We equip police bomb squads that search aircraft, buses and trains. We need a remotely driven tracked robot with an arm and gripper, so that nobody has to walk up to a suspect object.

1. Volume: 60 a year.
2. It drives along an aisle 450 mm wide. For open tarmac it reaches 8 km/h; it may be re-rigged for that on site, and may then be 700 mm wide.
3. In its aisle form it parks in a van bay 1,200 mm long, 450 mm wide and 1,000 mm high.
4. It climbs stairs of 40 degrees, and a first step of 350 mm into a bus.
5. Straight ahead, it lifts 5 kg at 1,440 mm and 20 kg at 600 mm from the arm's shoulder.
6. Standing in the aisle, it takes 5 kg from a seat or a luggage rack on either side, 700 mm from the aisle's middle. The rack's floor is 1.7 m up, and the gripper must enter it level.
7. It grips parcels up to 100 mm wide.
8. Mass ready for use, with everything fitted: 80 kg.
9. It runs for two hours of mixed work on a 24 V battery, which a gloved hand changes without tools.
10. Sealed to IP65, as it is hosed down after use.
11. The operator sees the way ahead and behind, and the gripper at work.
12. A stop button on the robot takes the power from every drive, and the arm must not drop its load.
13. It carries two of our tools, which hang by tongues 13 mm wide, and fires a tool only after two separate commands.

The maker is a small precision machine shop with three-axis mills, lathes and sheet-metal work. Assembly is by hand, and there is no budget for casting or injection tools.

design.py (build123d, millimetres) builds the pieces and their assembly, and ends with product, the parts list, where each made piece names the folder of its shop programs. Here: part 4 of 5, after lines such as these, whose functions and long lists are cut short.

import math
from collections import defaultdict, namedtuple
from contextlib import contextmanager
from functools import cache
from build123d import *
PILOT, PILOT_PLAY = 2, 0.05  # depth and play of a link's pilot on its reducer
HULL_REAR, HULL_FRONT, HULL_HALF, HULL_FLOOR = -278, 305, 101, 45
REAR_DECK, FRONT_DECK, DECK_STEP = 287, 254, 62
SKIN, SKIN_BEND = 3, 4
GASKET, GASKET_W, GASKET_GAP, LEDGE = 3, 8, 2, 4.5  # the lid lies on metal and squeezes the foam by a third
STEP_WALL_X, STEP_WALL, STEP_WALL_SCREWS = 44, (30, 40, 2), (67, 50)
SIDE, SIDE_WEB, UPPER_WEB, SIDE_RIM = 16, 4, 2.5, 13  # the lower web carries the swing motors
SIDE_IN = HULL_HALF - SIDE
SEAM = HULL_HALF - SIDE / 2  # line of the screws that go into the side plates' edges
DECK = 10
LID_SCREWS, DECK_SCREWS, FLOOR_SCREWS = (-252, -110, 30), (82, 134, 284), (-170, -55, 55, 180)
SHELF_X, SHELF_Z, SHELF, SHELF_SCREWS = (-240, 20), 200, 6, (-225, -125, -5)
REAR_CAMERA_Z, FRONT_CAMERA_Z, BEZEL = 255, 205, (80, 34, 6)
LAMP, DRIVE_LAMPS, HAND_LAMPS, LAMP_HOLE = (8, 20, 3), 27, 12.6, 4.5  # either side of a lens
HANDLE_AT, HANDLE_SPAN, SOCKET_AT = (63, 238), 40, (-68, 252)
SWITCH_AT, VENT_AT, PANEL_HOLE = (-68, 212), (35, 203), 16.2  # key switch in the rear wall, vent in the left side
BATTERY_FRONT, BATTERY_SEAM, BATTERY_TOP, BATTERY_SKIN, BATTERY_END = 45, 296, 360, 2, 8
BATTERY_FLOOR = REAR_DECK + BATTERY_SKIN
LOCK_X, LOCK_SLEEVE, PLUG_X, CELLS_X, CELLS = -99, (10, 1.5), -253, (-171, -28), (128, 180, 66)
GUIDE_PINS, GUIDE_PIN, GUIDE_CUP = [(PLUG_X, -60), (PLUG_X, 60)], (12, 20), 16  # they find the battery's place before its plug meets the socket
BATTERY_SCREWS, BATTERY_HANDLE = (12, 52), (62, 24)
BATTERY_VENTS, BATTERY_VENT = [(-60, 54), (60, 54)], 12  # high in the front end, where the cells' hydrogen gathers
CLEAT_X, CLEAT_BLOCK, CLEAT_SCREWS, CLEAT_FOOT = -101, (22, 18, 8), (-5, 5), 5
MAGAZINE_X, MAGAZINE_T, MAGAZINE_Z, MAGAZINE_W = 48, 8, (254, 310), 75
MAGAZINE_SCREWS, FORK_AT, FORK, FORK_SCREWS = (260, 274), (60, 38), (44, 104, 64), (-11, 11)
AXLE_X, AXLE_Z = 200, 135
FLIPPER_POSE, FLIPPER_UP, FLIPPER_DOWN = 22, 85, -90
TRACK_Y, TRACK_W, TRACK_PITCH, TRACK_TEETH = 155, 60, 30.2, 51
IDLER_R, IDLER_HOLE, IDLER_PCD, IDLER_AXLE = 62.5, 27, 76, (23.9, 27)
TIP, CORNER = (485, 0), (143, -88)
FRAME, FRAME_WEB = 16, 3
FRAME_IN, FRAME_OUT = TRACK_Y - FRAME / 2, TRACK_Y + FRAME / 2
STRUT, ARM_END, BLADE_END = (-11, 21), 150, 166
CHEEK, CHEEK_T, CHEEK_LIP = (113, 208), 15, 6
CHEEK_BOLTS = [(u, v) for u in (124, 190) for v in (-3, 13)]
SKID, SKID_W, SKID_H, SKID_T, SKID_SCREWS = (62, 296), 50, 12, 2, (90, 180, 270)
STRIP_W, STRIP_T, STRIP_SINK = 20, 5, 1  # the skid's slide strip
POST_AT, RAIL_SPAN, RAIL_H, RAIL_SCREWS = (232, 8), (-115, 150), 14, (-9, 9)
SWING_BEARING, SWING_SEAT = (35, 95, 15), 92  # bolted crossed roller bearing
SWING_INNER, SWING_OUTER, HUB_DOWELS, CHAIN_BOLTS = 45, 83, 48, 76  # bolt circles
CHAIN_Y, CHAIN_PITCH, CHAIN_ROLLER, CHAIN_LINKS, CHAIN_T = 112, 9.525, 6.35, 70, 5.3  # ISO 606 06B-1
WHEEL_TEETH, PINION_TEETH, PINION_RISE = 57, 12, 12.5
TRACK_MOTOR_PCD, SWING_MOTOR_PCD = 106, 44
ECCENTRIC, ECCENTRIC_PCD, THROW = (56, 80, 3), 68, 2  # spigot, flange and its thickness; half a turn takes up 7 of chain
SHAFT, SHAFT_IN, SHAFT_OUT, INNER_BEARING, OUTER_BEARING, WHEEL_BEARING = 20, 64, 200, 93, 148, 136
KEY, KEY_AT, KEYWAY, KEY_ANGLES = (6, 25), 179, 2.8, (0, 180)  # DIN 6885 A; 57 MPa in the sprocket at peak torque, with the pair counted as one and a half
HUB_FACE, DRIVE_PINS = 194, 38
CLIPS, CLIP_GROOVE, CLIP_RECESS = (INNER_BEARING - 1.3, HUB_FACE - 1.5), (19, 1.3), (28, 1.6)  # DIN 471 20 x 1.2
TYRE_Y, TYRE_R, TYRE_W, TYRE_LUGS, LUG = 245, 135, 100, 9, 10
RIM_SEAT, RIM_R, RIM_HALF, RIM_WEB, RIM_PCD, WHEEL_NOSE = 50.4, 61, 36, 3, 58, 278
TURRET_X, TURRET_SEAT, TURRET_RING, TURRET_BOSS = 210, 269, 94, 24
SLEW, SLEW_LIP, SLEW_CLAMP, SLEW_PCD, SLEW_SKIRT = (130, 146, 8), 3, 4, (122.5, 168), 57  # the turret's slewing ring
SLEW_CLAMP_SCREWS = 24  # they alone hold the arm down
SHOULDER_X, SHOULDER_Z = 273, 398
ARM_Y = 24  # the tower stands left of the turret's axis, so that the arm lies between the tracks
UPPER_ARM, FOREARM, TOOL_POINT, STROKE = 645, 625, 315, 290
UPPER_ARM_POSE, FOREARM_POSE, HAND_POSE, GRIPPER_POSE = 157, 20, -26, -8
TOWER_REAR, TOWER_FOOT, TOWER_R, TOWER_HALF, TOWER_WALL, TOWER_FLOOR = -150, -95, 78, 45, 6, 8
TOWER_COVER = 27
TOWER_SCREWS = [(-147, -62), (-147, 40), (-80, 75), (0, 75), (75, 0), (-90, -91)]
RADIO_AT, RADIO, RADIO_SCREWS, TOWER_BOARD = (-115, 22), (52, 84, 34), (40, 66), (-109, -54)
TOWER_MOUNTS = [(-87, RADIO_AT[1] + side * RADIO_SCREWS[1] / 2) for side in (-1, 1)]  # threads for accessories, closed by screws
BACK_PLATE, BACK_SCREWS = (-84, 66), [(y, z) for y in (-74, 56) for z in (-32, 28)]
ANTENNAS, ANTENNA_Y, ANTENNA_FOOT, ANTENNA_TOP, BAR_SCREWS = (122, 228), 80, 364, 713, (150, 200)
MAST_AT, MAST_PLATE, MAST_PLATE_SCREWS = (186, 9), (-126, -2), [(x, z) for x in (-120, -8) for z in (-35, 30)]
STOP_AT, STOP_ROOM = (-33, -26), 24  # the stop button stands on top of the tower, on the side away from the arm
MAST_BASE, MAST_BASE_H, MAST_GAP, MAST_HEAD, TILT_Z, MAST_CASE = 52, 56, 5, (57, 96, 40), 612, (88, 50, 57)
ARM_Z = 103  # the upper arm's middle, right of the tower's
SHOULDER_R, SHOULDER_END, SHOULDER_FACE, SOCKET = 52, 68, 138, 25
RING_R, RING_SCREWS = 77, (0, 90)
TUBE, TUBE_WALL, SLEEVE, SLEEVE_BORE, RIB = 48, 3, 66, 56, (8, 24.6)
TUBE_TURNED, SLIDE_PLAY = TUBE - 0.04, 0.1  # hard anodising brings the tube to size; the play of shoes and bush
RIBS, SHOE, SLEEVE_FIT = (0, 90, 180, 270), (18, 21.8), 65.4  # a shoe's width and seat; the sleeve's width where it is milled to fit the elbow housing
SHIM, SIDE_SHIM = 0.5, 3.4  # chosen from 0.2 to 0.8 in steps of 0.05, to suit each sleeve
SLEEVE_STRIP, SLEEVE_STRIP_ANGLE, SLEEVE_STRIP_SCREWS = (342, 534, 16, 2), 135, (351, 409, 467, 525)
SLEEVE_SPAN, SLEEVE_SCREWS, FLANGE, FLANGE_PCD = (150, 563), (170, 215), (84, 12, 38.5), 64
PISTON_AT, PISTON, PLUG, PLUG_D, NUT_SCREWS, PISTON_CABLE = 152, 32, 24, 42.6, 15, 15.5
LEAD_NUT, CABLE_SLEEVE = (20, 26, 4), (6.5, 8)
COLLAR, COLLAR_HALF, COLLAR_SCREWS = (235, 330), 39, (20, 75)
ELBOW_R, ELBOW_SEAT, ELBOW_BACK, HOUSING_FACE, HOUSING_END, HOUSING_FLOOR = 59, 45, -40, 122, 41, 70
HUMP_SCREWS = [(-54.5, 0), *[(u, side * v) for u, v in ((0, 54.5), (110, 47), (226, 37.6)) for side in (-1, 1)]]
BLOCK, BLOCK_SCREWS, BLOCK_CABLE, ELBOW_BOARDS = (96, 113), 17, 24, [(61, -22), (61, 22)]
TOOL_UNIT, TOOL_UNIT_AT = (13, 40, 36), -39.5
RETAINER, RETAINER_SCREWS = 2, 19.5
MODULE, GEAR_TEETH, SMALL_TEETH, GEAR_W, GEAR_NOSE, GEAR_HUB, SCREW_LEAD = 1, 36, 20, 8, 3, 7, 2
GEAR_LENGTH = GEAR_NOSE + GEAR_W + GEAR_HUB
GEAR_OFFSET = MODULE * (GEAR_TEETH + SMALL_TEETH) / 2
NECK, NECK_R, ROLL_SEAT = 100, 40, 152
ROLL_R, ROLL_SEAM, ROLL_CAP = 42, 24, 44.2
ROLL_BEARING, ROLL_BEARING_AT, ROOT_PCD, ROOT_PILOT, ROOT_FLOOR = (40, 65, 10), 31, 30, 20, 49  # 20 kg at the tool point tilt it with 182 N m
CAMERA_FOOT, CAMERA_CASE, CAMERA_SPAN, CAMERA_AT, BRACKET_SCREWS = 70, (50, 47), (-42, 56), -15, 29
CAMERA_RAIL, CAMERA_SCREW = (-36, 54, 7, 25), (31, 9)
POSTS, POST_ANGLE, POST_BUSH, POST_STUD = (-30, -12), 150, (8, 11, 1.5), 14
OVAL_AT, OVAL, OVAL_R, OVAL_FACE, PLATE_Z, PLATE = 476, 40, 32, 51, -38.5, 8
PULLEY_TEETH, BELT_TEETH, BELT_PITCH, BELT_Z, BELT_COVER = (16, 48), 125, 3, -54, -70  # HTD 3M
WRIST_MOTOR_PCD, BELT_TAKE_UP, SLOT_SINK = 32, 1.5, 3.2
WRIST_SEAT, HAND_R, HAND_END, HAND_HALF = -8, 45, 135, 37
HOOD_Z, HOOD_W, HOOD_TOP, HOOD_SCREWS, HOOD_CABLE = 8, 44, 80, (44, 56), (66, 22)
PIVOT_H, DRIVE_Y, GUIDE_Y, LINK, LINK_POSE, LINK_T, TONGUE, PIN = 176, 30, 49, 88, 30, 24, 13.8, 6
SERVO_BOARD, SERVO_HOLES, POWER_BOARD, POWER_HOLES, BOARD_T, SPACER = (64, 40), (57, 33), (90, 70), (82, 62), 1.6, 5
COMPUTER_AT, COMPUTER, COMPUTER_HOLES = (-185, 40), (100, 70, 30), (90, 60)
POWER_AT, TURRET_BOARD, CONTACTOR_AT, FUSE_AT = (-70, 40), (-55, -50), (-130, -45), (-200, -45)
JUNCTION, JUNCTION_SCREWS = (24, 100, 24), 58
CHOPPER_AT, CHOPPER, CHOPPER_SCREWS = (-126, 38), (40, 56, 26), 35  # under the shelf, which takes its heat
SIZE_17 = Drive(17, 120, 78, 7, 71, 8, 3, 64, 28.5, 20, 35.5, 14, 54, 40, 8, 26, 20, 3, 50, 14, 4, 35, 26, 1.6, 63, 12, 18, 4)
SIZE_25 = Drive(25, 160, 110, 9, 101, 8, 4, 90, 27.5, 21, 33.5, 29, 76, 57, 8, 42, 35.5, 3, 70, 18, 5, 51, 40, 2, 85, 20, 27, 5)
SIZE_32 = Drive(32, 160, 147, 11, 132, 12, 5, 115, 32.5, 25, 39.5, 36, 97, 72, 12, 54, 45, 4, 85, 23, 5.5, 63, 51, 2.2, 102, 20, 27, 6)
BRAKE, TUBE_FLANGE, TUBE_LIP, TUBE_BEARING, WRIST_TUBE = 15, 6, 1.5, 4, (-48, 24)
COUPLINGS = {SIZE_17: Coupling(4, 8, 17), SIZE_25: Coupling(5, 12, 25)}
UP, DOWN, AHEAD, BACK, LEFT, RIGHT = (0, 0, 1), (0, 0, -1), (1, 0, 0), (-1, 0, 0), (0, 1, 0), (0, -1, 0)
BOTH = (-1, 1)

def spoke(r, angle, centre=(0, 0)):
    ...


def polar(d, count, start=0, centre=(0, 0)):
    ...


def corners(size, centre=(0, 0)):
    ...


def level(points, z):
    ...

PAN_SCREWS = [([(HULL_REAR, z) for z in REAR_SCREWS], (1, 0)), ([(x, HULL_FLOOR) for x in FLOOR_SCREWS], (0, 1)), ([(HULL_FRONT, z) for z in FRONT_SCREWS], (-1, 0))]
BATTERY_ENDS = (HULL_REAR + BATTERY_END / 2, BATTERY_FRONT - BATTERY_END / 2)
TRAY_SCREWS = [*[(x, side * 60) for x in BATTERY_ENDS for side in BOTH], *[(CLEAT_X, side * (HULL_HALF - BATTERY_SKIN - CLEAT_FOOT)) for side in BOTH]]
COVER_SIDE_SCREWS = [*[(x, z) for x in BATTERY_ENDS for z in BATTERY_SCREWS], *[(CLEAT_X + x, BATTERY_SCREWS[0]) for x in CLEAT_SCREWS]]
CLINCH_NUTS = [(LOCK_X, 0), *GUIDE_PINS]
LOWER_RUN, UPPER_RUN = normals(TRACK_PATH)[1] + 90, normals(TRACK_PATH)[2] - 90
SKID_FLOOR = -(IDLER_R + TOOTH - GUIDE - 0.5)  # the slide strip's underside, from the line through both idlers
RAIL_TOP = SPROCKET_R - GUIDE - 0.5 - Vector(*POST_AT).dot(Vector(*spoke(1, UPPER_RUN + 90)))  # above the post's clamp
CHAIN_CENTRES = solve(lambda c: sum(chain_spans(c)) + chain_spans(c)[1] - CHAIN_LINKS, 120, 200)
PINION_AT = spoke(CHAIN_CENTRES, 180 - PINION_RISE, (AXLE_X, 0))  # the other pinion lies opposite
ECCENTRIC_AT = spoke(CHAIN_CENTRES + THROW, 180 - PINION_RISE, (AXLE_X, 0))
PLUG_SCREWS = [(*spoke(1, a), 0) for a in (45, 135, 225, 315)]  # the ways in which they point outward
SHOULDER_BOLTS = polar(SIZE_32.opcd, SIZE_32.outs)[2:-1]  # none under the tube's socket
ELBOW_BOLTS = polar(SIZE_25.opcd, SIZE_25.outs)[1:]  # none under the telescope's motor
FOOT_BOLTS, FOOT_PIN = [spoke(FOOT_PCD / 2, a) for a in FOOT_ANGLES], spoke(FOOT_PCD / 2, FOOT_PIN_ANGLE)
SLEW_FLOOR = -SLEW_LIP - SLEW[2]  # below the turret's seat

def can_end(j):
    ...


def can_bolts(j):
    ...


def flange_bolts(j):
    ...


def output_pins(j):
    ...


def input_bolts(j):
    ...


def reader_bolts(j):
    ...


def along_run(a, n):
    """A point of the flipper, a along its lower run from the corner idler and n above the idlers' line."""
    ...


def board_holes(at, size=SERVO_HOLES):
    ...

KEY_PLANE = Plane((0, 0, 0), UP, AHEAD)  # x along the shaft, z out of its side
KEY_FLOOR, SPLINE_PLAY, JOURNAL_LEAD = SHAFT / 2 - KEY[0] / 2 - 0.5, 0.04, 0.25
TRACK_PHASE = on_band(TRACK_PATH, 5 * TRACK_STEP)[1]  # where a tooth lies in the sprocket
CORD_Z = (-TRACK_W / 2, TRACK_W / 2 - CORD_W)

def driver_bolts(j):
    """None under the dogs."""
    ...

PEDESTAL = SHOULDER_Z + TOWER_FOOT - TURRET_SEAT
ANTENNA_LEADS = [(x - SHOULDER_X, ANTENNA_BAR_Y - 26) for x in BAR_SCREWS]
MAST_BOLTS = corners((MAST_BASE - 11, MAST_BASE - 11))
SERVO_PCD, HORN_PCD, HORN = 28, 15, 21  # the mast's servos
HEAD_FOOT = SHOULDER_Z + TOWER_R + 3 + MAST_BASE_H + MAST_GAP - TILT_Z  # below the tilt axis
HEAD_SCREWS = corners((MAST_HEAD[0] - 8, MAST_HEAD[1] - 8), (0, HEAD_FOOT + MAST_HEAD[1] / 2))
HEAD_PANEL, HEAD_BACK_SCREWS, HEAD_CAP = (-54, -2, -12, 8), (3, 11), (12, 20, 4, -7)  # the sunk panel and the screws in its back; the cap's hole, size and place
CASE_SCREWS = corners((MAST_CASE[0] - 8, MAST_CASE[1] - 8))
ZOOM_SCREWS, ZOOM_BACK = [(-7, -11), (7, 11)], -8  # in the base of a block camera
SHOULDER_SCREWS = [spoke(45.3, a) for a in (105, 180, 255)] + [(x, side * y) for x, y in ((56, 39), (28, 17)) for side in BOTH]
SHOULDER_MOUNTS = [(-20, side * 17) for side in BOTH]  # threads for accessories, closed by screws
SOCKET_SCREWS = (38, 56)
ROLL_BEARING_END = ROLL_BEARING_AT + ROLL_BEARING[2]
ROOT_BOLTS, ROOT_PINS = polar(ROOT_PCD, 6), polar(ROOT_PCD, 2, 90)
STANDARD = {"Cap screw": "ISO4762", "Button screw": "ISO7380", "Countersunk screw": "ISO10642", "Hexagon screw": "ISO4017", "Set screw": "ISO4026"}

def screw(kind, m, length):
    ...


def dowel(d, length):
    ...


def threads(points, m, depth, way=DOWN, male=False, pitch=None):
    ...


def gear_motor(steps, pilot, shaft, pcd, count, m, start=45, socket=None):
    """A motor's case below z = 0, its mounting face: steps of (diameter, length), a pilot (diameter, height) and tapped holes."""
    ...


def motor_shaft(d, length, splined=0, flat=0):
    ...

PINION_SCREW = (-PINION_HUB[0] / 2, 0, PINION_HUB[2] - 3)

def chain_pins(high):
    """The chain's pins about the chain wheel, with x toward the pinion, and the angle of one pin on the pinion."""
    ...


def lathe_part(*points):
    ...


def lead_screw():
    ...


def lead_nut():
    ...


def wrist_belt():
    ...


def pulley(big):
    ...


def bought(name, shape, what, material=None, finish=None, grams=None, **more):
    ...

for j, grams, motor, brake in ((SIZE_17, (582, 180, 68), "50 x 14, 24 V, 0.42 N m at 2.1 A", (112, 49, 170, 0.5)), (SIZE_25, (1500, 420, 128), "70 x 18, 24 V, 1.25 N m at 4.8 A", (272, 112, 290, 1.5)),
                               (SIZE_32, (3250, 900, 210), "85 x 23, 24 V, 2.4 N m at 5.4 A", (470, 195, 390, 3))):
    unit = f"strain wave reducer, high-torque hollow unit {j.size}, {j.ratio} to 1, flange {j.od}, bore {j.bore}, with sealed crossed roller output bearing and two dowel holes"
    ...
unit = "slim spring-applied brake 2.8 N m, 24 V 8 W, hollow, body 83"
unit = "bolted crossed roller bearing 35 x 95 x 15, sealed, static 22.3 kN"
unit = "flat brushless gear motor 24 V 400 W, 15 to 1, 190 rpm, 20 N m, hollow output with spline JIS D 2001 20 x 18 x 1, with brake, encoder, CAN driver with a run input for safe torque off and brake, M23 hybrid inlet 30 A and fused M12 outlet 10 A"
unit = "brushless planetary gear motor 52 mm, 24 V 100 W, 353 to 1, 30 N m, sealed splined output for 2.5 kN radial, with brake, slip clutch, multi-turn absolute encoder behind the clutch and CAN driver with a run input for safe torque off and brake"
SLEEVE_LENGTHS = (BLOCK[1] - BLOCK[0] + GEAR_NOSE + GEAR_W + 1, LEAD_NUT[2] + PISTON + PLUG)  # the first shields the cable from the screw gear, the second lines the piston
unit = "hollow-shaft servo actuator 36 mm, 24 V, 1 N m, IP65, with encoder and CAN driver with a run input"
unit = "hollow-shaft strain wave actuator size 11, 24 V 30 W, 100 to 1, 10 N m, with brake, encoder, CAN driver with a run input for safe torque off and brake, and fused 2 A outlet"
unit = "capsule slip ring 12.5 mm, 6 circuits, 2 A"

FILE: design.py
bought("Slip ring rotor", lambda: lathe_part((0, -23.8), (3, -23.8), (3, -7), (6.25, -7), (6.25, -2), (0, -2)), unit, "plastic", "black plastic", 2)
unit = "planetary gear motor 32 mm, 24 V 60 W, 1600 rpm, 0.36 N m, with multi-turn absolute encoder on the rotor"
bought("Telescope motor case", lambda: gear_motor(((32, 28), (30, 62)), (12, 2), 8, 26, 2, 3, 0), unit, "steel", "grey steel", 310, threads=threads(level(polar(26, 2), 0), 3, 7.5))
bought("Telescope motor output", lambda: motor_shaft(8, BLOCK[1] - BLOCK[0] + GEAR_LENGTH), unit, "steel", "steel", 18)
unit = "trapezoidal lead screw Tr12 x 2 with bronze flange nut, end machined and flange drilled"
bought("Lead screw", lead_screw, unit, "steel", "steel", 280, threads=threads([(0, 0, BLOCK[0] - 4)], 10, 7, UP, True, 0.75))
bought("Lead nut", lead_nut, unit, "bronze", "bronze", 100)
unit = "brushless servo motor 44 mm, 24 V 75 W, 0.22 N m, with 0.4 N m brake and multi-turn absolute encoder"
bought("Wrist motor case", lambda: gear_motor(((44, 60), (40, 26)), (22, 2), 6, WRIST_MOTOR_PCD, 4, 3), unit, "aluminium", "black paint", 380, threads=threads(level(polar(WRIST_MOTOR_PCD, 4, 45), 0), 3, 7.5))
bought("Wrist motor output", lambda: motor_shaft(6, PLATE_Z - BELT_Z + 6, flat=0.5), unit, "steel", "steel", 8)
bought("Motor pulley", lambda: pulley(0), f"timing pulley HTD 3M, {PULLEY_TEETH[0]} teeth, 9 mm belt, bore 6 with flat", "aluminium", "aluminium", 5)
bought("Wrist pulley", lambda: pulley(1), f"timing pulley HTD 3M, {PULLEY_TEETH[1]} teeth, 9 mm belt, flange hub", "aluminium", "aluminium", 42)
bought("Wrist belt", wrist_belt, "timing belt HTD 3M, 9 wide, endless, 375 long, 125 teeth", "rubber", "black rubber", 9)
unit = "flat planetary gear motor 32 mm, 24 V 30 W, 150 rpm, 1.6 N m, with M8 spindle on thrust bearings, sealed to IP65, encoder and CAN driver with a run input and a 120 ohm terminator"
bought("Jaw motor case", lambda: gear_motor(((32, 30), (31, 17)), (12, 2), 8, 24, 2, 3, 0), unit, "steel", "grey steel", 190, threads=threads(level(polar(24, 2), 0), 3, 7.5))
bought("Jaw motor spindle", lambda: motor_shaft(8, 46), unit, "steel", "steel", 20, threads=threads([(0, 0, 46)], 8, 40, male=True))


# Putting it together: each copy's place and body, the joins and joints, and the order of assembly

PLACES, BODIES = defaultdict(list), defaultdict(list, hull=[])
JOINS, JOINTS, COUPLES, LOOPS, DRIVES, WHEELS, STEPS = [], [], [], [], [], [], [[]]


def frame(origin, x=AHEAD, z=UP):
    return Plane(origin, x, z).location


def spot(place, point=(0, 0, 0)):
    return [round(v, 3) for v in (place * Location(tuple(point))).position]


def way(place, direction):
    return [round(v, 6) for v in (place * Location(tuple(direction))).position - place.position]


def link_frame(x, z, angle):
    return frame((x, ARM_Y, z), (spoke(1, angle)[0], 0, spoke(1, angle)[1]), RIGHT)


WORLD, FLIP, ALONG = Location(), Rot(180, 0, 0), Plane.YZ.location
TURRET = Pos(TURRET_X, 0, TURRET_SEAT)
TOWER = link_frame(SHOULDER_X, SHOULDER_Z, 0)
UPPER = link_frame(SHOULDER_X, SHOULDER_Z, UPPER_ARM_POSE)
ELBOW_AT = spoke(UPPER_ARM, UPPER_ARM_POSE, (SHOULDER_X, SHOULDER_Z))
HOUSING, FORE = link_frame(*ELBOW_AT, UPPER_ARM_POSE - 180), link_frame(*ELBOW_AT, FOREARM_POSE)
SLIDE = HOUSING * Pos(0, 0, ARM_Z) * ALONG
ELBOW_BOARD_SEATS = [HOUSING * Pos(*at, HOUSING_FLOOR) * Rot(0, 0, 180 * k) for k, at in enumerate(ELBOW_BOARDS)]
HAND = link_frame(*spoke(FOREARM, FOREARM_POSE, ELBOW_AT), HAND_POSE)
NECK_FRAME = HAND * Rot(GRIPPER_POSE, 0, 0)
GRIPPER = NECK_FRAME * frame((0, 0, 0), AHEAD, LEFT)
PAN_FRAME = Pos(*MAST_AT, SHOULDER_Z + TOWER_R + 3)
HEAD_FRAME, TILT_FRAME = frame((*MAST_AT, TILT_Z), BACK, LEFT), frame((MAST_AT[0], MAST_AT[1] + MAST_HEAD[2] / 2 + MAST_GAP, TILT_Z), AHEAD, LEFT)
CAMERA_WALLS = frame((HULL_REAR, 0, REAR_CAMERA_Z), RIGHT, BACK), frame((HULL_FRONT, 0, FRONT_CAMERA_Z), LEFT, AHEAD)
HAND_CAMERA = HAND * frame((110.2, HAND_R + 15, HOOD_Z), UP, AHEAD)
DRIVE_FRAMES = {"turret": TURRET, "shoulder": TOWER * Pos(0, 0, TOWER_HALF), "elbow": FORE * Pos(0, 0, ELBOW_SEAT), "forearm roll": FORE * Pos(ROLL_SEAT, 0, 0) * ALONG, "wrist": FORE * Pos(FOREARM, 0, WRIST_SEAT)}


def copy(piece, body, place):
    PLACES[piece].append(place)
    BODIES[body].append(f"{piece}-{len(PLACES[piece])}")
    return BODIES[body][-1]


def put(names, place, come=UP, travel=40):
    STEPS[-1].append({"put": list(names), "from": way(place, come), "travel": travel} if STEPS[-1] else {"put": list(names)})
    return names


def fit(piece, body, place, come=UP, travel=40, to=None, how="glue"):
    name = put([copy(piece, body, place)], place, come, travel)[0]
    if to:
        JOINS.append([name, to, how])
    return name


def wind(piece, body, place, how="wound"):
    name = copy(piece, body, place)
    STEPS[-1].append({"put": [name], "in_place": how})
    return name


@contextmanager
def group(name, place, come=UP, travel=60):
    STEPS.append([])
    yield
    steps = STEPS.pop()
    STEPS[-1].append({"group": name, "steps": steps})
    put(["@" + name], place, come, travel)


def screws(kind, m, length, body, place, points, into=DOWN, travel=None):
    # Cap screws are class 12.9. Each screw gets medium threadlocker, which also seals a thread that goes through a wall
    piece, out = f"{kind} screw M{m}x{length}", tuple(-v for v in into)
    bought(piece, lambda: screw(f"{kind} screw", m, length), f"{STANDARD[kind + ' screw']} M{m}x{length}", finish="zinc steel" if kind == "Cap" else "stainless steel")
    return put([copy(piece, body, place * Plane(p, z_dir=out).location) for p in points], place, out, travel or length + 2)


def pins(d, length, body, place, points, to, come=UP):
    bought(f"Dowel {d}x{length}", lambda: dowel(d, length), f"ISO2338 {d}x{length}")
    names = put([copy(f"Dowel {d}x{length}", body, place * Pos(*p)) for p in points], place, come, length + 4)
    JOINS.extend([name, to, "press"] for name in names)
    return names


def bearing(name, inner_body, outer_body, place, come=UP, travel=30):
    return put([copy(f"{name} inner ring", inner_body, place), copy(f"{name} outer ring", outer_body, place)], place, come, travel)


def board(piece, body, place, holes=SERVO_HOLES, length=12):
    put([copy("Spacer", body, place * Pos(*p, 0)) for p in corners(holes)], place, UP, 10)
    name = fit(piece, body, place * Pos(0, 0, SPACER), UP, 12)
    screws("Button", 3, length, body, place, level(corners(holes), SPACER + BOARD_T))
    return name


def joint(name, on, moves, place, axis=UP, span=None, kind="hinge", at=(0, 0, 0), **more):
    JOINTS.append({"name": name, "type": kind, "on": on, "moves": moves, "at": spot(place, at), "axis": way(place, axis), **({"range": list(span)} if span else {}), **more})


def driven(name, by, rated, peak, speed, brake=True, **more):
    DRIVES.append({"joint": name, "by": list(by), "rated": rated, "peak": peak, "speed": speed, "brake": brake, **more})


def reducer(name, j, fixed, moving, out):
    """out: the frame of the link on its output."""
    at = DRIVE_FRAMES[name]
    parts = put([copy(f"Reducer {j.size} {part}", body, place) for part, body, place in (("housing", fixed, at), ("output", moving, out), ("input", name + " rotor", at))], at, UP, 60)
    pins(j.pin, 2 * j.pin + 2, moving, out, level(output_pins(j), j.out - j.pin - 2), parts[1])
    joint(name + " rotor", fixed, name + " rotor", at)
    COUPLES.append({"follows": name + " rotor", "drive": name, "ratio": -j.ratio, "between": [parts[2], parts[1]], "unit": True})
    return parts


def joint_drive(name, j, fixed, moving, out, *rating, screwed=True):
    """Reducer, motor, brake and encoder go in as one, and are screwed down by the reducer's flange, unless a housing comes on it first."""
    at, rotor, end = DRIVE_FRAMES[name], name + " rotor", can_end(j)
    with group(name + " drive", at, UP, 25 - end + BRAKE):
        output = reducer(name, j, fixed, moving, out)[1]
        hub = fit(f"Rotor hub {j.size}", rotor, at, DOWN, 10)
        magnet = fit(f"Rotor {j.size}", rotor, at, DOWN, 45, hub)
        with group(name + " stator", at, DOWN, 50):
            winding = fit(f"Stator {j.size}", fixed, at, UP, 40, fit(f"Motor can {j.size}", fixed, at))
        kind = "Elbow brake" if name == "elbow" else f"Brake {j.size}"
        brake = put([copy(kind + " body", fixed, at), copy(kind + " disc", rotor, at)], at, DOWN, 20)[0]
        screws("Cap", j.im, {17: 40, 25: 45, 32: 50}[j.size], fixed, at, level(can_bolts(j), end - 4), UP)
        screws("Cap", j.im, {17: 35, 25: 40, 32: 45}[j.size], rotor, at, level(input_bolts(j), end - 6), UP)
        with group(name + " tube", at, UP, 130):
            tube = fit(f"Cable tube {j.size}", moving, out)
            JOINS.append([fit(f"Tube flange {j.size}", moving, out, UP, 10, tube), output, "glue"])
        with group(name + " tube bearing", at, DOWN, 15):
            carrier = fit(f"Tube carrier {j.size}", fixed, at, to=brake)
            inner, outer = bearing(f"Tube bearing {j.tube}", moving, fixed, at * Pos(0, 0, end - BRAKE), DOWN, 10)
        JOINS.extend([[inner, tube, "glue"], [outer, carrier, "glue"]])
        fit(f"Encoder ring {j.size}", moving, out, DOWN, 12, tube)
        fit("Encoder reader", fixed, at * Pos(reader_bolts(j)[0][0], 0, end - BRAKE), DOWN, 12)
        screws("Button", 3, 8, fixed, at, level(reader_bolts(j), end - BRAKE - 3), UP)
    if screwed:
        screws("Cap", j.m, 4 * j.m, fixed, at, level(flange_bolts(j), j.flange))
    driven(name, (winding, magnet), *rating)


def coupling(j, body, at):
    fit(f"Coupling driver {j.size}", body, at, UP, 20)
    screws("Countersunk", j.m, 2 * j.m + 4, body, at, level(driver_bolts(j), j.out + COUPLINGS[j].t))
    fit(f"Coupling cross {j.size}", body, at, UP, 20)


def corner_of(side, end):
    """Name and frames of a corner; side 1 is the right, end 1 the +x end of that side's plate."""
    ahead = side * end
    origin, out, u = (ahead * AXLE_X, 0, AXLE_Z), (0, -side, 0), (ahead * spoke(1, FLIPPER_POSE)[0], 0, spoke(1, FLIPPER_POSE)[1])
    flipper = frame((ahead * AXLE_X, -side * TRACK_Y, AXLE_Z), u, (0, -ahead, 0))
    fixed = frame(origin, (side, 0, 0), out)
    chain_frame = fixed * Rot(0, 0, (180 if end > 0 else 0) - PINION_RISE)
    return (f"{'front' if ahead > 0 else 'rear'} {'right' if side > 0 else 'left'}", fixed, frame(origin, u, out), flipper, frame(origin, way(flipper, (*spoke(1, TRACK_PHASE), 0)), out),
            chain_frame, chain_frame * Pos(CHAIN_CENTRES, 0, 0) * Rot(0, 0, chain_pins(end > 0)[1]))


def side_frame(side):
    return frame((0, -side * SIDE_IN, 0), (side, 0, 0), (0, -side, 0))


def build_side(side):
    plate, face = side_frame(side), HULL_HALF - SIDE_WEB
    fit("Side plate right" if side > 0 else "Side plate left", "hull", plate)
    for end in BOTH:
        name, fixed, _, _, wheel, _, pinion = corner_of(side, end)
        motor = put([copy("Track motor case", "hull", fixed * Rot(0, 0, 180 * (end > 0))), copy("Track motor output", name + " wheel", wheel)], fixed, DOWN, 20)
        screws("Cap", 5, 12, "hull", fixed, level(polar(TRACK_MOTOR_PCD, 4, 45), SIDE_IN - 5), UP)
        driven(name + " wheel", motor, 20, 48, 1140, **{"with": name + " flipper"})
        mount = plate * Pos(end * PINION_AT[0], AXLE_Z + end * PINION_AT[1], face - SIDE_IN)
        eccentric = plate * Pos(end * ECCENTRIC_AT[0], AXLE_Z + end * ECCENTRIC_AT[1], face - SIDE_IN)
        fit("Motor eccentric", "hull", eccentric * Rot(0, 0, 180 * (end < 0) - PINION_RISE), UP, 10)
        screws("Countersunk", 4, 8, "hull", eccentric, level(polar(ECCENTRIC_PCD, 4, -PINION_RISE), SIDE_WEB + ECCENTRIC[2]))
        motor = put([copy("Swing motor case", "hull", mount * Rot(0, 0, 180 * (end < 0))), copy("Swing motor output", name + " pinion", pinion * Pos(0, 0, face))], mount, DOWN, 40)
        screws("Countersunk", 4, 16, "hull", mount, level(polar(SWING_MOTOR_PCD, 4, 45), SIDE_WEB + ECCENTRIC[2]))
        driven(name + " flipper", motor, 135, 200, 18)
    top = (MAGAZINE_X + MAGAZINE_T * (side > 0), -side * HULL_HALF, MAGAZINE_Z[0])
    magazine = frame(top, (0, -side, 0), (-side, 0, 0))
    fit("Magazine plate", "hull", magazine, AHEAD, 20)
    screws("Cap", 4, 20, "hull", plate, [(side * (MAGAZINE_X + MAGAZINE_T / 2), z, 4.5) for z in MAGAZINE_SCREWS], UP)
    fork = magazine * Pos(*FORK_AT, -side * MAGAZINE_T)
    fit("Long tool fork" if side > 0 else "Short tool fork", "hull", fork, (0, 0, -side), 10)
    screws("Button", 4, 16, "hull", fork, [(x - 4, 7, MAGAZINE_T * (side < 0)) for x in FORK_SCREWS], (0, 0, side))
    if side < 0:
        fit("Vent", "hull", plate * Pos(-VENT_AT[0], VENT_AT[1], SIDE), UP, 10)


def build_hull():
    shelf = Pos(0, 0, SHELF_Z + SHELF)
    build_side(1)
    with group("shelf", WORLD, LEFT, 30):
        fit("Shelf", "hull", Pos(0, 0, SHELF_Z))
        fit("Computer", "hull", shelf * Pos(*COMPUTER_AT, 0))
        screws("Button", 3, 8, "hull", shelf, level(board_holes(COMPUTER_AT, COMPUTER_HOLES), 3))
        for piece, (x, y) in (("Contactor", CONTACTOR_AT), ("Main fuse", FUSE_AT)):
            fit(piece, "hull", shelf * Pos(x, y, 0))
            screws("Button", 4, 8, "hull", shelf, [(x + side * 26, y, 3) for side in BOTH])
        fit("Junction box", "hull", shelf)
        screws("Button", 4, 8, "hull", shelf, [(0, side * JUNCTION_SCREWS, 3) for side in BOTH])
        chopper = Pos(*CHOPPER_AT, SHELF_Z) * FLIP
        fit("Braking chopper", "hull", chopper)
        screws("Button", 4, 8, "hull", chopper, [(0, side * CHOPPER_SCREWS, 3) for side in BOTH])
        board("Power board", "hull", shelf * Pos(*POWER_AT, 0), POWER_HOLES)
        board("Servo board", "hull", shelf * Pos(*TURRET_BOARD, 0))
    screws("Countersunk", 3, 20, "hull", WORLD, [(x, -HULL_HALF, SHELF_Z + SHELF / 2) for x in SHELF_SCREWS], LEFT)
    with group("left side", WORLD, LEFT, 200):
        build_side(-1)
    screws("Countersunk", 3, 20, "hull", WORLD, [(x, HULL_HALF, SHELF_Z + SHELF / 2) for x in SHELF_SCREWS], RIGHT)
    with group("pan", WORLD, DOWN, 260):
        pan = fit("Belly pan", "hull", WORLD)
        for wall in CAMERA_WALLS:
            fit("Board camera", "hull", wall * Pos(0, 0, -SKIN), DOWN, 12)
            bezel = fit("Camera bezel", "hull", wall, UP, 10)
            screws("Countersunk", 3, 12, "hull", wall, [(side * 14, 0, BEZEL[2] - 2) for side in BOTH])
            for side in BOTH:
                fit(f"Cable bush {LAMP_HOLE}", "hull", wall * Pos(side * DRIVE_LAMPS, 0, -SKIN) * FLIP, UP, 6, pan)
                fit("Lamp", "hull", wall * Pos(side * DRIVE_LAMPS, 0, BEZEL[2] - 2 - LAMP[2]), UP, 10, bezel)
            fit("Drive window", "hull", wall * Pos(0, 0, BEZEL[2] - 2), UP, 10, bezel)
        wall = frame((HULL_REAR, *HANDLE_AT), UP, BACK)
        fit("Handle", "hull", wall)
        screws("Button", 4, 10, "hull", wall, [(side * HANDLE_SPAN / 2, 0, -SKIN) for side in BOTH], UP)
        for piece, at in (("Service socket", SOCKET_AT), ("Key switch", SWITCH_AT)):
            wall = frame((HULL_REAR, *at), UP, BACK)
            fit(piece, "hull", wall)
            fit("Panel nut M16", "hull", wall * Pos(0, 0, -SKIN - 3), DOWN, 32)
    for points, (dx, dz) in PAN_SCREWS:
        screws("Button", 4, 10, "hull", WORLD, [(x, side * SEAM, z) for x, z in points for side in BOTH], (dx, 0, dz))
    with group("deck", WORLD):
        under = FRONT_DECK - DECK - STEP_WALL[2]
        fit("Front deck", "hull", Pos(TURRET_X, 0, FRONT_DECK - DECK))
        fit("Step wall", "hull", frame((STEP_WALL_X, 0, under), AHEAD, RIGHT), RIGHT, 10)
        screws("Button", 3, 8, "hull", WORLD, [(STEP_WALL_SCREWS[0], side * STEP_WALL_SCREWS[1], under) for side in BOTH], UP)
    screws("Cap", 4, 12, "hull", WORLD, [(x, side * SEAM, FRONT_DECK - 4.5) for x in DECK_SCREWS for side in BOTH])
    with group("lid", WORLD):
        lid = fit("Rear lid", "hull", WORLD)
        for at in CLINCH_NUTS:
            fit("Clinch nut", "hull", Pos(*at, REAR_DECK - SKIN) * FLIP, UP, 10, lid, "press")  # clinched: its knurled collar squeezes the sheet into a groove in its shank
        put([copy("Guide pin", "hull", Pos(*at, REAR_DECK)) for at in GUIDE_PINS], WORLD, UP, 12)
        fit("Lid gasket", "hull", Pos(0, 0, REAR_DECK - SKIN - GASKET), DOWN, 45, lid)
        fit("Battery socket", "hull", Pos(PLUG_X, 0, REAR_DECK))
        fit("Panel nut M22", "hull", Pos(PLUG_X, 0, REAR_DECK - SKIN - 3), DOWN, 15)
    screws("Countersunk", 4, 10, "hull", WORLD, [(x, side * SEAM, REAR_DECK) for x in LID_SCREWS for side in BOTH])
    with group("battery", WORLD, UP, 30):
        floor = BATTERY_FLOOR
        tray = fit("Battery tray", "hull", WORLD)
        with group("battery end", WORLD):
            end = frame((BATTERY_ENDS[0] + BATTERY_END / 2, 0, floor), RIGHT, BACK)
            fit("Battery rear end", "hull", end)
            fit("Handle", "hull", end * Pos(-BATTERY_HANDLE[0], BATTERY_HANDLE[1], BATTERY_END))
            screws("Button", 4, 10, "hull", end, [(-BATTERY_HANDLE[0] + side * HANDLE_SPAN / 2, BATTERY_HANDLE[1], BATTERY_END - 2.5) for side in BOTH], UP)
        with group("vented end", WORLD):
            end = frame((BATTERY_ENDS[1] - BATTERY_END / 2, 0, floor), LEFT, AHEAD)
            fit("Battery front end", "hull", end)
            for at in BATTERY_VENTS:
                fit("Battery vent", "hull", end * Pos(*at, BATTERY_END), UP, 10)
                fit(f"Panel nut M{BATTERY_VENT}", "hull", end * Pos(*at, BATTERY_END - 2.5 - 3), DOWN, 10)
        put([copy("Battery cleat", "hull", frame((CLEAT_X, side * (HULL_HALF - BATTERY_SKIN), floor), (side, 0, 0), (0, -side, 0))) for side in BOTH], WORLD, UP, 20)
        screws("Countersunk", 3, 8, "hull", WORLD, level(TRAY_SCREWS, REAR_DECK), UP)
        for at in GUIDE_PINS:
            fit("Guide cup", "hull", Pos(*at, REAR_DECK), UP, 75, tray)
        fit("Battery plug", "hull", Pos(PLUG_X, 0, floor), UP, 70, tray)
        fit("Lock sleeve", "hull", Pos(LOCK_X, 0, 0), UP, 75, tray)
        for x in CELLS_X:  # taped down; the pack is changed whole
            fit("Cell block", "hull", Pos(x, 0, floor), UP, 70, tray)
        fit("Battery cover", "hull", WORLD, UP, 75)
        for side in BOTH:
            screws("Button", 3, 8, "hull", WORLD, [(x, side * HULL_HALF, floor + z) for x, z in COVER_SIDE_SCREWS], (0, -side, 0))
    with group("battery lock", WORLD, UP, 90):
        fit("Lock rod", "hull", Pos(LOCK_X, 0, BATTERY_TOP + 12), DOWN, 15, fit("Lock wing", "hull", frame((LOCK_X, 0, BATTERY_TOP), LEFT, AHEAD)))


def idler_disc(body, place):
    name = fit("Idler disc", body, place, UP, 30)
    fit("Washer M6", body, place * Pos(0, 0, IDLER_AXLE[1]), UP, 10)
    screws("Button", 6, 12, body, place, [(0, 0, IDLER_AXLE[1] + 1.6)])
    return name

def build_flipper(side, end):
    name, fixed, axle, flipper, wheel, chain_frame, pinion = corner_of(side, end)
    body, shaft, out = name + " flipper", name + " wheel", end  # out: which way the flipper's z looks
    put([copy("Swing bearing outer ring", "hull", fixed * Pos(0, 0, SWING_SEAT)), copy("Swing bearing inner ring", body, axle * Pos(0, 0, SWING_SEAT))], fixed, UP, 20)
    screws("Cap", 4, 16, "hull", fixed, level(polar(SWING_OUTER, 8, 22.5), SWING_SEAT + SWING_BEARING[2] - 4.4))
    with group(name + " hub", axle):
        hub = fit("Flipper hub", body, axle)
        chain_wheel = fit("Chain wheel", body, axle * Pos(0, 0, CHAIN_Y - CHAIN_T / 2), DOWN, 15)
        screws("Cap", 5, 12, body, axle, level(polar(CHAIN_BOLTS, 6), CHAIN_Y + CHAIN_T / 2 + 6))
        pins(PIN, 20, body, axle, level(polar(HUB_DOWELS, 4), FRAME_IN - 10), hub)
        with group(name + " shaft", axle, UP, 110):  # each bearing is pressed by its inner ring; the outer rings slide in and are bonded
            spindle = fit("Drive shaft", shaft, wheel)
            rings = [bearing("Shaft bearing", shaft, body, wheel * Pos(0, 0, OUTER_BEARING), DOWN, 100)]
        rings.append(bearing("Shaft bearing", shaft, body, wheel * Pos(0, 0, INNER_BEARING), DOWN, 45))
        JOINS.extend(pair for inner, outer in rings for pair in ([inner, spindle, "press"], [outer, hub, "glue"]))
        fit("Circlip", shaft, wheel * Pos(0, 0, CLIPS[0] + 0.1), DOWN, 50, spindle, "snap")
        fit("Shaft seal", body, axle * Pos(0, 0, FRAME_OUT - 4.5), UP, 50, hub, "press")
        fit("Thrust washer", shaft, wheel * Pos(0, 0, FRAME_OUT + 1))
        for angle in KEY_ANGLES:
            fit("Key 6", shaft, wheel * Rot(0, 0, angle) * KEY_PLANE.location * Pos(KEY_AT, 0, KEY_FLOOR), UP, 8, spindle, "press")
    small = fit("Chain pinion", name + " pinion", pinion, UP, 25)
    screws("Set", 4, 5, name + " pinion", pinion, [PINION_SCREW], AHEAD)
    links = wind("Upper chain" if end > 0 else "Lower chain", "hull", chain_frame)
    with group(name + " inner wheel", axle, UP, 70):
        free = fit("Inner wheel", name + " inner wheel", axle)
        inner, outer = bearing("Wheel bearing", body, name + " inner wheel", axle * Pos(0, 0, WHEEL_BEARING))
    JOINS.extend([[inner, hub, "glue"], [outer, free, "glue"]])  # retaining compound, which a thin bearing in aluminium needs
    idlers = {name + " corner idler": CORNER, name + " tip idler": TIP}
    outward, inward = (WORLD, FLIP)[::out]
    with group(name + " frame", axle, UP, 80):
        arm = fit("Flipper arm", body, flipper)
        screws("Hexagon", 6, 25, body, flipper, [(BLADE_END - 4, sum(STRUT) / 2, 0)], BACK)
        fit("Cheek", body, flipper * Pos(0, sum(STRUT), 0) * FLIP, UP, 20)
        blade = fit("Flipper blade", body, flipper, UP, 20)
        fit("Cheek", body, flipper, UP, 20)
        screws("Button", 6, 40, body, flipper, level(CHEEK_BOLTS, out * CHEEK_T), (0, 0, -out))
        put([copy("Lock nut M6", body, flipper * Pos(*p, -out * CHEEK_T) * inward) for p in CHEEK_BOLTS], flipper, (0, 0, -out), 12)
        skid = flipper * Pos(*along_run(0, SKID_FLOOR), 0) * Rot(0, 0, LOWER_RUN)
        fit("Skid", body, skid * Pos(0, STRIP_T, 0) * Rot(-90, 0, 0), DOWN, 20)
        fit("Slide strip", body, skid * Pos(0, STRIP_T, 0) * Rot(90, 0, 0), UP, 10)
        screws("Countersunk", 4, 12, body, skid, [(a, STRIP_SINK, 0) for a in SKID_SCREWS], LEFT)
        post = flipper * Pos(*POST_AT, 0) * Rot(0, 0, UPPER_RUN)
        fit("Rail post", body, post * Pos(0, 0, out * (FRAME / 2 + 2) - 2), (0, 0, out), 10)
        fit("Rail knob", body, post * outward * Pos(0, 0, FRAME / 2 + 4), UP, 20)
        fit("Slide rail", body, post * Pos(0, RAIL_TOP, 0), LEFT, 20)
        screws("Button", 4, 16, body, post, [(x, RAIL_TOP - RAIL_H / 2 - 1, out * (FRAME / 2 + 4)) for x in RAIL_SCREWS], (0, 0, -out))
        for (idler, at), host in zip(idlers.items(), (arm, blade)):
            inner, outer = bearing("Idler bearing", idler, body, flipper * Pos(*at, -6))
            JOINS.extend([[outer, host, "glue"], [fit("Idler axle", idler, flipper * Pos(*at, 0)), inner, "press"]])
            inner_disc = idler_disc(idler, flipper * Pos(*at, 0) * inward)
    screws("Cap", 4, 60, body, axle, level(polar(SWING_INNER, 8, 22.5), FRAME_OUT - 4.5))
    with group(name + " track", axle, UP, 70):
        cords = put([copy("Track cord", body, flipper * Pos(0, 0, z)) for z in CORD_Z], flipper)
        track = fit("Track", body, flipper, UP, 70)
        JOINS.extend([track, cord, "overmould"] for cord in cords)
    sprocket = fit("Drive sprocket", shaft, wheel)
    fit("Circlip", shaft, wheel * Pos(0, 0, CLIPS[1]), UP, 12, spindle, "snap")
    for idler, at in idlers.items():
        face = idler_disc(idler, flipper * Pos(*at, 0) * outward)
        joint(idler, body, idler, flipper, (0, 0, -side * end), at=(*at, 0))
        COUPLES.append({"follows": idler, "drive": shaft, "between": [face, sprocket], "belt": track})
    with group(name + " add-on wheel", wheel, UP, 30):
        pins(PIN, 20, shaft, wheel, level(polar(DRIVE_PINS, 2, 90), HUB_FACE - 8), fit("Wheel hub", shaft, wheel), DOWN)
        fit("Rim half", shaft, wheel * Pos(0, 0, TYRE_Y) * FLIP, DOWN, 80)
        rubber = fit("Tyre", shaft, wheel * Pos(0, 0, TYRE_Y) * (FLIP if side < 0 else WORLD), UP, 90)
        JOINS.append([rubber, fit("Rim half", shaft, wheel * Pos(0, 0, TYRE_Y), UP, 60), "press"])  # the air presses the beads onto both halves
        screws("Button", 6, 12, shaft, wheel, level(polar(RIM_PCD, 4, 45), TYRE_Y + RIM_WEB))
        valve = copy("Tyre valve", shaft, wheel * Pos(0, 0, TYRE_Y))
        STEPS[-1].append({"put": [valve], "path": [way(wheel, (-3, 0, 0)), way(wheel, (0, 0, 45))]})
        JOINS.append([valve, rubber, "glue"])  # it is vulcanised to the inner tube, and is pushed through the rim with it
    fit("Wheel bolt", shaft, wheel * Pos(0, 0, WHEEL_NOSE), UP, 100)
    forward = (0, 0, -side)
    joint(body, "hull", body, flipper, span=(FLIPPER_DOWN - FLIPPER_POSE, FLIPPER_UP - FLIPPER_POSE))
    joint(name + " pinion", "hull", name + " pinion", pinion, (0, 0, out), at=(0, 0, CHAIN_Y))
    joint(shaft, body, shaft, axle, forward, at=(0, 0, TRACK_Y))
    joint(name + " inner wheel", body, name + " inner wheel", axle, forward, at=(0, 0, WHEEL_BEARING + 5))
    COUPLES.append({"follows": name + " inner wheel", "drive": name + " tip idler", "between": [free, inner_disc], "belt": track})
    COUPLES.append({"follows": name + " pinion", "drive": body, "between": [small, chain_wheel], "belt": links})
    WHEELS.append([shaft, rubber])


def build_tower():
    j = SIZE_25
    joint_drive("turret", j, "hull", "tower", TURRET, 108, 176, 30)
    coupling(j, "tower", TURRET)
    with group("pedestal", TURRET, UP, 50):
        fit("Slew housing", "hull", TURRET)
        bearing("Slewing bearing", "tower", "hull", TURRET * Pos(0, 0, SLEW_FLOOR), DOWN, 15)
        pedestal = fit("Pedestal", "tower", TURRET, UP, 30)
        fit("Slew clamp", "tower", TURRET * Pos(0, 0, SLEW_FLOOR - SLEW_CLAMP), DOWN, 10)
        screws("Countersunk", 3, 10, "tower", TURRET, level(polar(SLEW_PCD[0], SLEW_CLAMP_SCREWS), SLEW_FLOOR - SLEW_CLAMP), UP)
        pins(PIN, 16, "tower", TURRET, [(*FOOT_PIN, PEDESTAL - 9)], pedestal)
    fit("Cable bush 20", "tower", TURRET * Pos(0, 0, PEDESTAL + 3), UP, 6, pedestal)
    screws("Countersunk", 4, 20, "hull", TURRET, level(polar(SLEW_PCD[1], 12), 0))
    with group("tower", WORLD, UP, 20):
        fit("Tower", "tower", TOWER)
        back = TOWER * Pos(TOWER_REAR - 2, 0, 0) * ALONG
        fit("Tower back plate", "tower", back, DOWN, 10)
        screws("Button", 3, 8, "tower", back, level(BACK_SCREWS, 0), UP)
    screws("Cap", 6, 20, "tower", TURRET, level(FOOT_BOLTS, PEDESTAL + TOWER_FLOOR))
    inside = TOWER * Pos(0, 0, TOWER_HALF - TOWER_FLOOR)
    fit("Radio", "tower", inside * Pos(*RADIO_AT, 0) * FLIP, UP, 90)
    screws("Button", 4, 14, "tower", TOWER, level(corners(RADIO_SCREWS, RADIO_AT), TOWER_HALF))
    screws("Button", 4, 8, "tower", TOWER, level(TOWER_MOUNTS, TOWER_HALF))
    board("Servo board", "tower", inside * Pos(*TOWER_BOARD, 0) * FLIP)
    joint("turret", "hull", "tower", TURRET, span=(-205, 205), at=(0, 0, 10))
    joint_drive("shoulder", SIZE_32, "tower", "upper arm", UPPER * Pos(0, 0, TOWER_HALF), 268, 480, 14)  # 2.4 N m x 160 x 0.7
    fit("Shoulder ring", "tower", DRIVE_FRAMES["shoulder"], UP, 35)
    for angle in RING_SCREWS:
        screws("Set", 3, 3, "tower", DRIVE_FRAMES["shoulder"], [(*spoke(SIZE_32.od / 2 + 3, angle), SIZE_32.flange / 2)], (*spoke(-1, angle), 0))
    with group("tower cover", TOWER, DOWN):
        fit("Tower cover", "tower", TOWER)
        for p in ANTENNA_LEADS:
            wind("Grommet", "tower", TOWER * Pos(*p, -TOWER_HALF - TOWER_COVER), "opened")  # it is pinched and pushed into its hole
    screws("Button", 3, 35, "tower", TOWER, level(TOWER_SCREWS, -TOWER_HALF - TOWER_COVER), UP)
    bar = Pos(0, ARM_Y + ANTENNA_Y, ANTENNA_FOOT)
    fit("Antenna bar", "tower", bar, LEFT, 10)
    screws("Cap", 4, 16, "tower", bar, [(x, 3, -6) for x in BAR_SCREWS], RIGHT)
    put([copy("Antenna", "tower", bar * Pos(x, 0, 0)) for x in ANTENNAS], WORLD, UP, 20)


def mast_servo(name, fixed, moving, place, span):
    """place: where the servo's axis meets the wall's inner face."""
    parts = put([copy("Mast servo case", fixed, place), copy("Mast servo output", moving, place)], place, DOWN, 60)
    screws("Countersunk", 3, 10, fixed, place, level(polar(SERVO_PCD + 2, 4, 45), 4))
    joint(name, fixed, moving, place, span=span)
    driven(name, parts, 1, 2, 60, False)


def build_mast():
    plate = Pos(SHOULDER_X, ARM_Y, SHOULDER_Z + TOWER_R)
    with group("mast", WORLD, UP, 40):
        fit("Mast base", "tower", PAN_FRAME)
        mast_servo("pan", "tower", "mast head", PAN_FRAME * Pos(0, 0, MAST_BASE_H - 4), (-170, 170))
        with group("mast plate", plate, DOWN, 10):
            fit("Cable bush 12", "tower", PAN_FRAME, UP, 10, fit("Mast plate", "tower", plate))
        screws("Countersunk", 3, 10, "tower", PAN_FRAME, level(MAST_BOLTS, -3), UP)
        fit("Stop button", "tower", plate * Pos(STOP_AT[0], -STOP_AT[1], 3))
        fit("Panel nut M16", "tower", plate * Pos(STOP_AT[0], -STOP_AT[1], -3), DOWN, 35)
        head = fit("Mast head", "mast head", HEAD_FRAME, LEFT, 10)
        fit("Cable bush 7", "mast head", PAN_FRAME * Pos(0, 0, MAST_BASE_H + MAST_GAP + 3), UP, 6, head)
        screws("Button", 3, 8, "mast head", HEAD_FRAME, [(x, HEAD_FOOT + 3, z) for x, z in polar(HORN_PCD, 4, 45)], RIGHT)
        mast_servo("tilt", "mast head", "mast camera", HEAD_FRAME * Pos(0, 0, MAST_HEAD[2] / 2 - 4), (-80, 80))
        fit("Blanking cap", "mast head", HEAD_FRAME * frame((0, HEAD_FOOT + MAST_HEAD[1], HEAD_CAP[3]), AHEAD, LEFT), UP, 10, head)
        screws("Button", 3, 4, "mast head", HEAD_FRAME, [(MAST_HEAD[0] / 2, y, 0) for y in HEAD_BACK_SCREWS], BACK)
        fit("Mast head cover", "mast head", HEAD_FRAME * Pos(0, 0, -MAST_HEAD[2] / 2), DOWN, 10)
        screws("Button", 3, 8, "mast head", HEAD_FRAME, level(HEAD_SCREWS, -MAST_HEAD[2] / 2), UP)
        case = fit("Mast camera case", "mast camera", TILT_FRAME, UP, 10)
        fit("Cable bush 7", "mast camera", TILT_FRAME * Pos(0, 0, 3), UP, 6, case)
        screws("Button", 3, 8, "mast camera", TILT_FRAME, level(polar(HORN_PCD, 4, 45), 3))
        camera = TILT_FRAME * Pos(ZOOM_BACK, MAST_CASE[1] / 2 - 3, 31) * FLIP
        fit("Zoom camera", "mast camera", camera, DOWN, 50)
        screws("Countersunk", 3, 8, "mast camera", camera, [(x, -3, z) for x, z in ZOOM_SCREWS], LEFT)
        fit("Mast window", "mast camera", TILT_FRAME * Pos(MAST_CASE[0] / 2 - 1.5, 3, 31) * ALONG, UP, 10, case)
        fit("Mast camera cover", "mast camera", TILT_FRAME * Pos(0, 0, MAST_CASE[2] - 2), UP, 10)
        screws("Button", 3, 8, "mast camera", TILT_FRAME, level(CASE_SCREWS, MAST_CASE[2]))
    screws("Button", 3, 8, "tower", plate, [(x, -z, 3) for x, z in MAST_PLATE_SCREWS])


def build_upper_arm():
    j, r = SIZE_32, TUBE_TURNED / 2
    housing = fit("Shoulder housing", "upper arm", UPPER, UP, 20)
    fit("Cable bush 20", "upper arm", UPPER * Pos(0, 0, TOWER_HALF + j.out + 6), UP, 70, housing)
    screws("Cap", j.m, 16, "upper arm", UPPER, level(SHOULDER_BOLTS, TOWER_HALF + j.out + 6))
    joint("shoulder", "tower", "upper arm", UPPER, span=(-171, 9), at=(0, 0, TOWER_HALF + 12))
    with group("telescope", UPPER, AHEAD):
        tube = fit("Inner tube", "upper arm", UPPER * frame((0, 0, ARM_Z), UP, AHEAD))
        JOINS.append([tube, housing, "glue"])
        with group("piston", SLIDE, DOWN, 30):
            piston = fit("Piston", "upper arm", SLIDE)
            grooves = [SLIDE * Pos(0, 0, PISTON_AT) * Rot(0, 0, a) for a in RIBS]
            for groove in grooves:
                fit("Floor shim", "upper arm", groove * frame((SHOE[1] - SHIM, 0, 0), UP, AHEAD), UP, 10, piston)
                for side in BOTH:
                    fit("Side shim", "upper arm", groove * frame((SHOE[1] + SIDE_SHIM / 2, side * SHOE[0] / 2, 0), UP, (0, side, 0)), BACK, 35, piston)
            put([copy("Slide shoe", "upper arm", groove) for groove in grooves], SLIDE, DOWN, 35)
            lead = fit("Lead nut", "upper arm", SLIDE, DOWN, 35)
            screws("Button", 4, 16, "upper arm", SLIDE, [(side * NUT_SCREWS, 0, PISTON_AT - LEAD_NUT[2]) for side in BOTH], UP)
            fit(f"Cable sleeve {SLEEVE_LENGTHS[1]}", "upper arm", SLIDE * Pos(0, -PISTON_CABLE, PISTON_AT - LEAD_NUT[2]), DOWN, 65, piston)
        for x, y, _ in PLUG_SCREWS:
            screws("Button", 5, 12, "upper arm", SLIDE, [(x * r, y * r, PISTON_AT + PISTON + PLUG / 2)], (-x, -y, 0))
        sleeve = fit("Sleeve", "sleeve", SLIDE, DOWN, 430)
        fit("Guide bush", "sleeve", SLIDE, UP, 140)
        flange = fit("Sleeve flange", "sleeve", SLIDE, UP, 65)
        screws("Cap", 4, 16, "sleeve", SLIDE, level(polar(FLANGE_PCD, 4, 22.5), SLEEVE_SPAN[1] + FLANGE[1] - 4.5))
        fit("Wiper", "sleeve", SLIDE * Pos(0, 0, SLEEVE_SPAN[1] + FLANGE[1] - 4), UP, 55, flange, "press")
        fit("Collar", "sleeve", SLIDE, DOWN, 190)
        screws("Countersunk", 4, 10, "sleeve", SLIDE, [(0, -COLLAR_HALF, COLLAR[0] + z) for z in COLLAR_SCREWS], LEFT)
        strip = SLIDE * frame((*spoke(SLEEVE / 2, SLEEVE_STRIP_ANGLE), 0), UP, (*spoke(1, SLEEVE_STRIP_ANGLE), 0))
        fit("Sleeve strip", "sleeve", strip, UP, 10)
        screws("Button", 3, 6, "sleeve", strip, [(x, 0, SLEEVE_STRIP[3]) for x in SLEEVE_STRIP_SCREWS])
        for angle in (0, -90):
            fit("Corner plug", "sleeve", SLIDE * Rot(0, 0, angle), DOWN, 90, sleeve)
        with group("screw drive", SLIDE, DOWN, 340):
            block, face = fit("Bearing block", "sleeve", SLIDE), SLIDE * Pos(0, GEAR_OFFSET, BLOCK[0])
            inner, outer = bearing("Screw bearing", "lead screw", "sleeve", SLIDE * Pos(0, 0, BLOCK[1] - 14))
            JOINS.append([outer, block, "press"])
            fit(f"Cable sleeve {SLEEVE_LENGTHS[0]}", "sleeve", SLIDE * Pos(0, -BLOCK_CABLE, BLOCK[0]), UP, 25, block)
            fit("Bearing retainer", "sleeve", SLIDE * Pos(0, 0, BLOCK[1]), UP, 10)
            screws("Countersunk", 3, 8, "sleeve", SLIDE, [(side * RETAINER_SCREWS, 0, BLOCK[1] + RETAINER) for side in BOTH])
            motor = put([copy("Telescope motor case", "sleeve", face), copy("Telescope motor output", "telescope motor", face)], face, DOWN)
            screws("Cap", 3, 16, "sleeve", face, level(polar(26, 2), BLOCK[1] - BLOCK[0] - 5))
            wheel, small = SLIDE * Pos(0, 0, BLOCK[1]), SLIDE * Pos(0, GEAR_OFFSET, BLOCK[1] + 0.2) * Rot(0, 0, 180 / SMALL_TEETH)
            gears = [fit("Screw gear", "lead screw", wheel, UP, 20), fit("Motor pinion", "telescope motor", small, UP, 20)]
            spindle = fit("Lead screw", "lead screw", SLIDE, UP, 45)
            fit("Screw nut", "lead screw", SLIDE * Pos(0, 0, BLOCK[1] - 19), DOWN, 10)
            screws("Set", 4, 5, "lead screw", wheel, [(10, 0, GEAR_LENGTH - GEAR_HUB / 2)], BACK)
            screws("Set", 4, 4, "telescope motor", small, [(8, 0, GEAR_LENGTH - GEAR_HUB / 2)], BACK)
        with group("elbow housing", HOUSING, DOWN, 100):
            tub = fit("Elbow housing", "sleeve", HOUSING)
            fit("Cable bush 20", "sleeve", HOUSING * Pos(0, 0, HOUSING_FLOOR), UP, 60, tub)
            for place in ELBOW_BOARD_SEATS:
                board("Servo board", "sleeve", place, length=10)
        back = ELBOW_SEAT + SIZE_25.out - PILOT
        screws("Countersunk", 5, 16, "sleeve", HOUSING, [(sum(BLOCK) / 2, side * BLOCK_SCREWS, back) for side in BOTH], UP)
        screws("Countersunk", 4, 12, "sleeve", HOUSING, [(u, 0, back) for u in SLEEVE_SCREWS], UP)
        for side in BOTH:
            screws("Cap", 4, 12, "sleeve", HOUSING, [(u, side * 38.5, ARM_Z) for u in SLEEVE_SCREWS], (0, -side, 0), 20)
    screws("Set", 6, 12, "upper arm", UPPER, [(x, 0, SHOULDER_FACE - 2) for x in SOCKET_SCREWS], travel=16)
    fit("Shoulder cover", "upper arm", UPPER * Pos(0, 0, SHOULDER_FACE), UP, 10)
    screws("Button", 3, 8, "upper arm", UPPER, level(SHOULDER_SCREWS, SHOULDER_FACE + 2))
    screws("Button", 3, 4, "upper arm", UPPER, level(SHOULDER_MOUNTS, SHOULDER_FACE + 2))
    joint("telescope", "upper arm", "sleeve", SLIDE, DOWN, (0, STROKE), "slide", (0, 0, SLEEVE_SPAN[1]))
    joint("lead screw", "sleeve", "lead screw", SLIDE, at=(0, 0, BLOCK[1]))
    joint("telescope motor", "sleeve", "telescope motor", face)
    COUPLES.extend([{"follows": "lead screw", "drive": "telescope", "ratio": -360 / SCREW_LEAD, "between": [spindle, lead], "unit": True},
                    {"follows": "telescope motor", "drive": "lead screw", "ratio": -GEAR_TEETH / SMALL_TEETH, "between": gears[::-1]}])
    driven("telescope", motor, 600, 1200, 30, False)  # the screw's lead of 3.3 degrees locks itself


def build_roll():
    j, roll = SIZE_17, DRIVE_FRAMES["forearm roll"]
    joint_drive("forearm roll", j, "elbow", "forearm", roll, 30, 54, 45, screwed=False)
    coupling(j, "forearm", roll)
    fit("Roll housing", "elbow", roll)
    with group("roll journal", roll, UP, 20):
        pins(4, 10, "forearm", roll, level(ROOT_PINS, ROLL_BEARING_END - 5.1), fit("Roll journal", "forearm", roll))
        bearing("Roll bearing", "forearm", "elbow", roll * Pos(0, 0, ROLL_BEARING_AT))
    fit("Roll cap", "elbow", roll)
    screws("Cap", j.m, 50, "elbow", roll, level(flange_bolts(j), ROLL_CAP - j.m))


def build_elbow():
    j = SIZE_25
    with group("elbow", FORE, DOWN, 20):
        fit("Elbow barrel", "elbow", FORE)
        for z in POSTS:  # two bushes keep each stud off the barrel
            post = FORE * frame((0, 0, z), UP, (*spoke(1, POST_ANGLE), 0))
            inside = post * Pos(0, 0, math.sqrt((ELBOW_R - 6) ** 2 - POST_BUSH[1] ** 2 / 4)) * FLIP
            fit("Terminal bush", "elbow", post * Pos(0, 0, ELBOW_R), UP, 6)
            from_cap = [way(inside, (0, 0, 16)), way(FORE, (0, 0, ELBOW_BACK - z - 10))]
            STEPS[-1].append({"put": [copy("Terminal bush", "elbow", inside)], "path": from_cap})
            fit("Tool terminal", "elbow", post * Pos(0, 0, ELBOW_R + POST_BUSH[2]), UP, 16)
            STEPS[-1].append({"put": [copy("Terminal nut", "elbow", inside * Pos(0, 0, POST_BUSH[2]))], "path": from_cap})
        joint_drive("elbow", j, "elbow", "sleeve", HOUSING * Pos(0, 0, ELBOW_SEAT), 140, 229, 16.5)  # 1.25 N m x 160 x 0.7; the peak is the reducer's
        build_roll()
        cap = FORE * Pos(0, 0, ELBOW_BACK) * FLIP
        fit("Elbow cap", "elbow", cap)
        screws("Button", 3, 10, "elbow", cap, level(polar(2 * ELBOW_R - 6, 4, 45), 3))
        with group("elbow camera", FORE, LEFT, 45):
            case = fit("Elbow camera case", "elbow", FORE)
            fit("Zoom camera", "elbow", FORE * Pos(CAMERA_AT, CAMERA_FOOT + 3, 0), AHEAD, 100)
            fit("Camera bracket", "elbow", FORE, RIGHT, 10)
            screws("Cap", 3, 12, "elbow", FORE, [(CAMERA_AT + u, CAMERA_FOOT - 5, z) for u, z in ZOOM_SCREWS], LEFT, 30)
            fit("Case screw", "elbow", FORE * frame((CAMERA_SCREW[0], CAMERA_FOOT + CAMERA_CASE[0], CAMERA_SCREW[1]), AHEAD, LEFT), UP, 8)
            fit("Elbow window", "elbow", FORE * Pos(CAMERA_SPAN[1] - 4, CAMERA_FOOT + CAMERA_CASE[0] / 2, 0) * ALONG, UP, 10, case)
        screws("Cap", 4, 12, "elbow", FORE, [(0, CAMERA_FOOT - 4.5, side * BRACKET_SCREWS) for side in BOTH], RIGHT, 20)
    screws("Cap", j.m, 12, "sleeve", HOUSING, level(ELBOW_BOLTS, HOUSING_FLOOR), travel=90)
    fit("Tool unit", "sleeve", HOUSING * Pos(TOOL_UNIT_AT, 0, HOUSING_FLOOR), UP, 60, "Elbow housing-1")
    fit("Hump cover", "sleeve", HOUSING)
    screws("Button", 3, 8, "sleeve", HOUSING, level(HUMP_SCREWS, HOUSING_FACE + 2.5))
    joint("elbow", "sleeve", "elbow", FORE, span=(-40, 200), at=(0, 0, ELBOW_SEAT + 12))
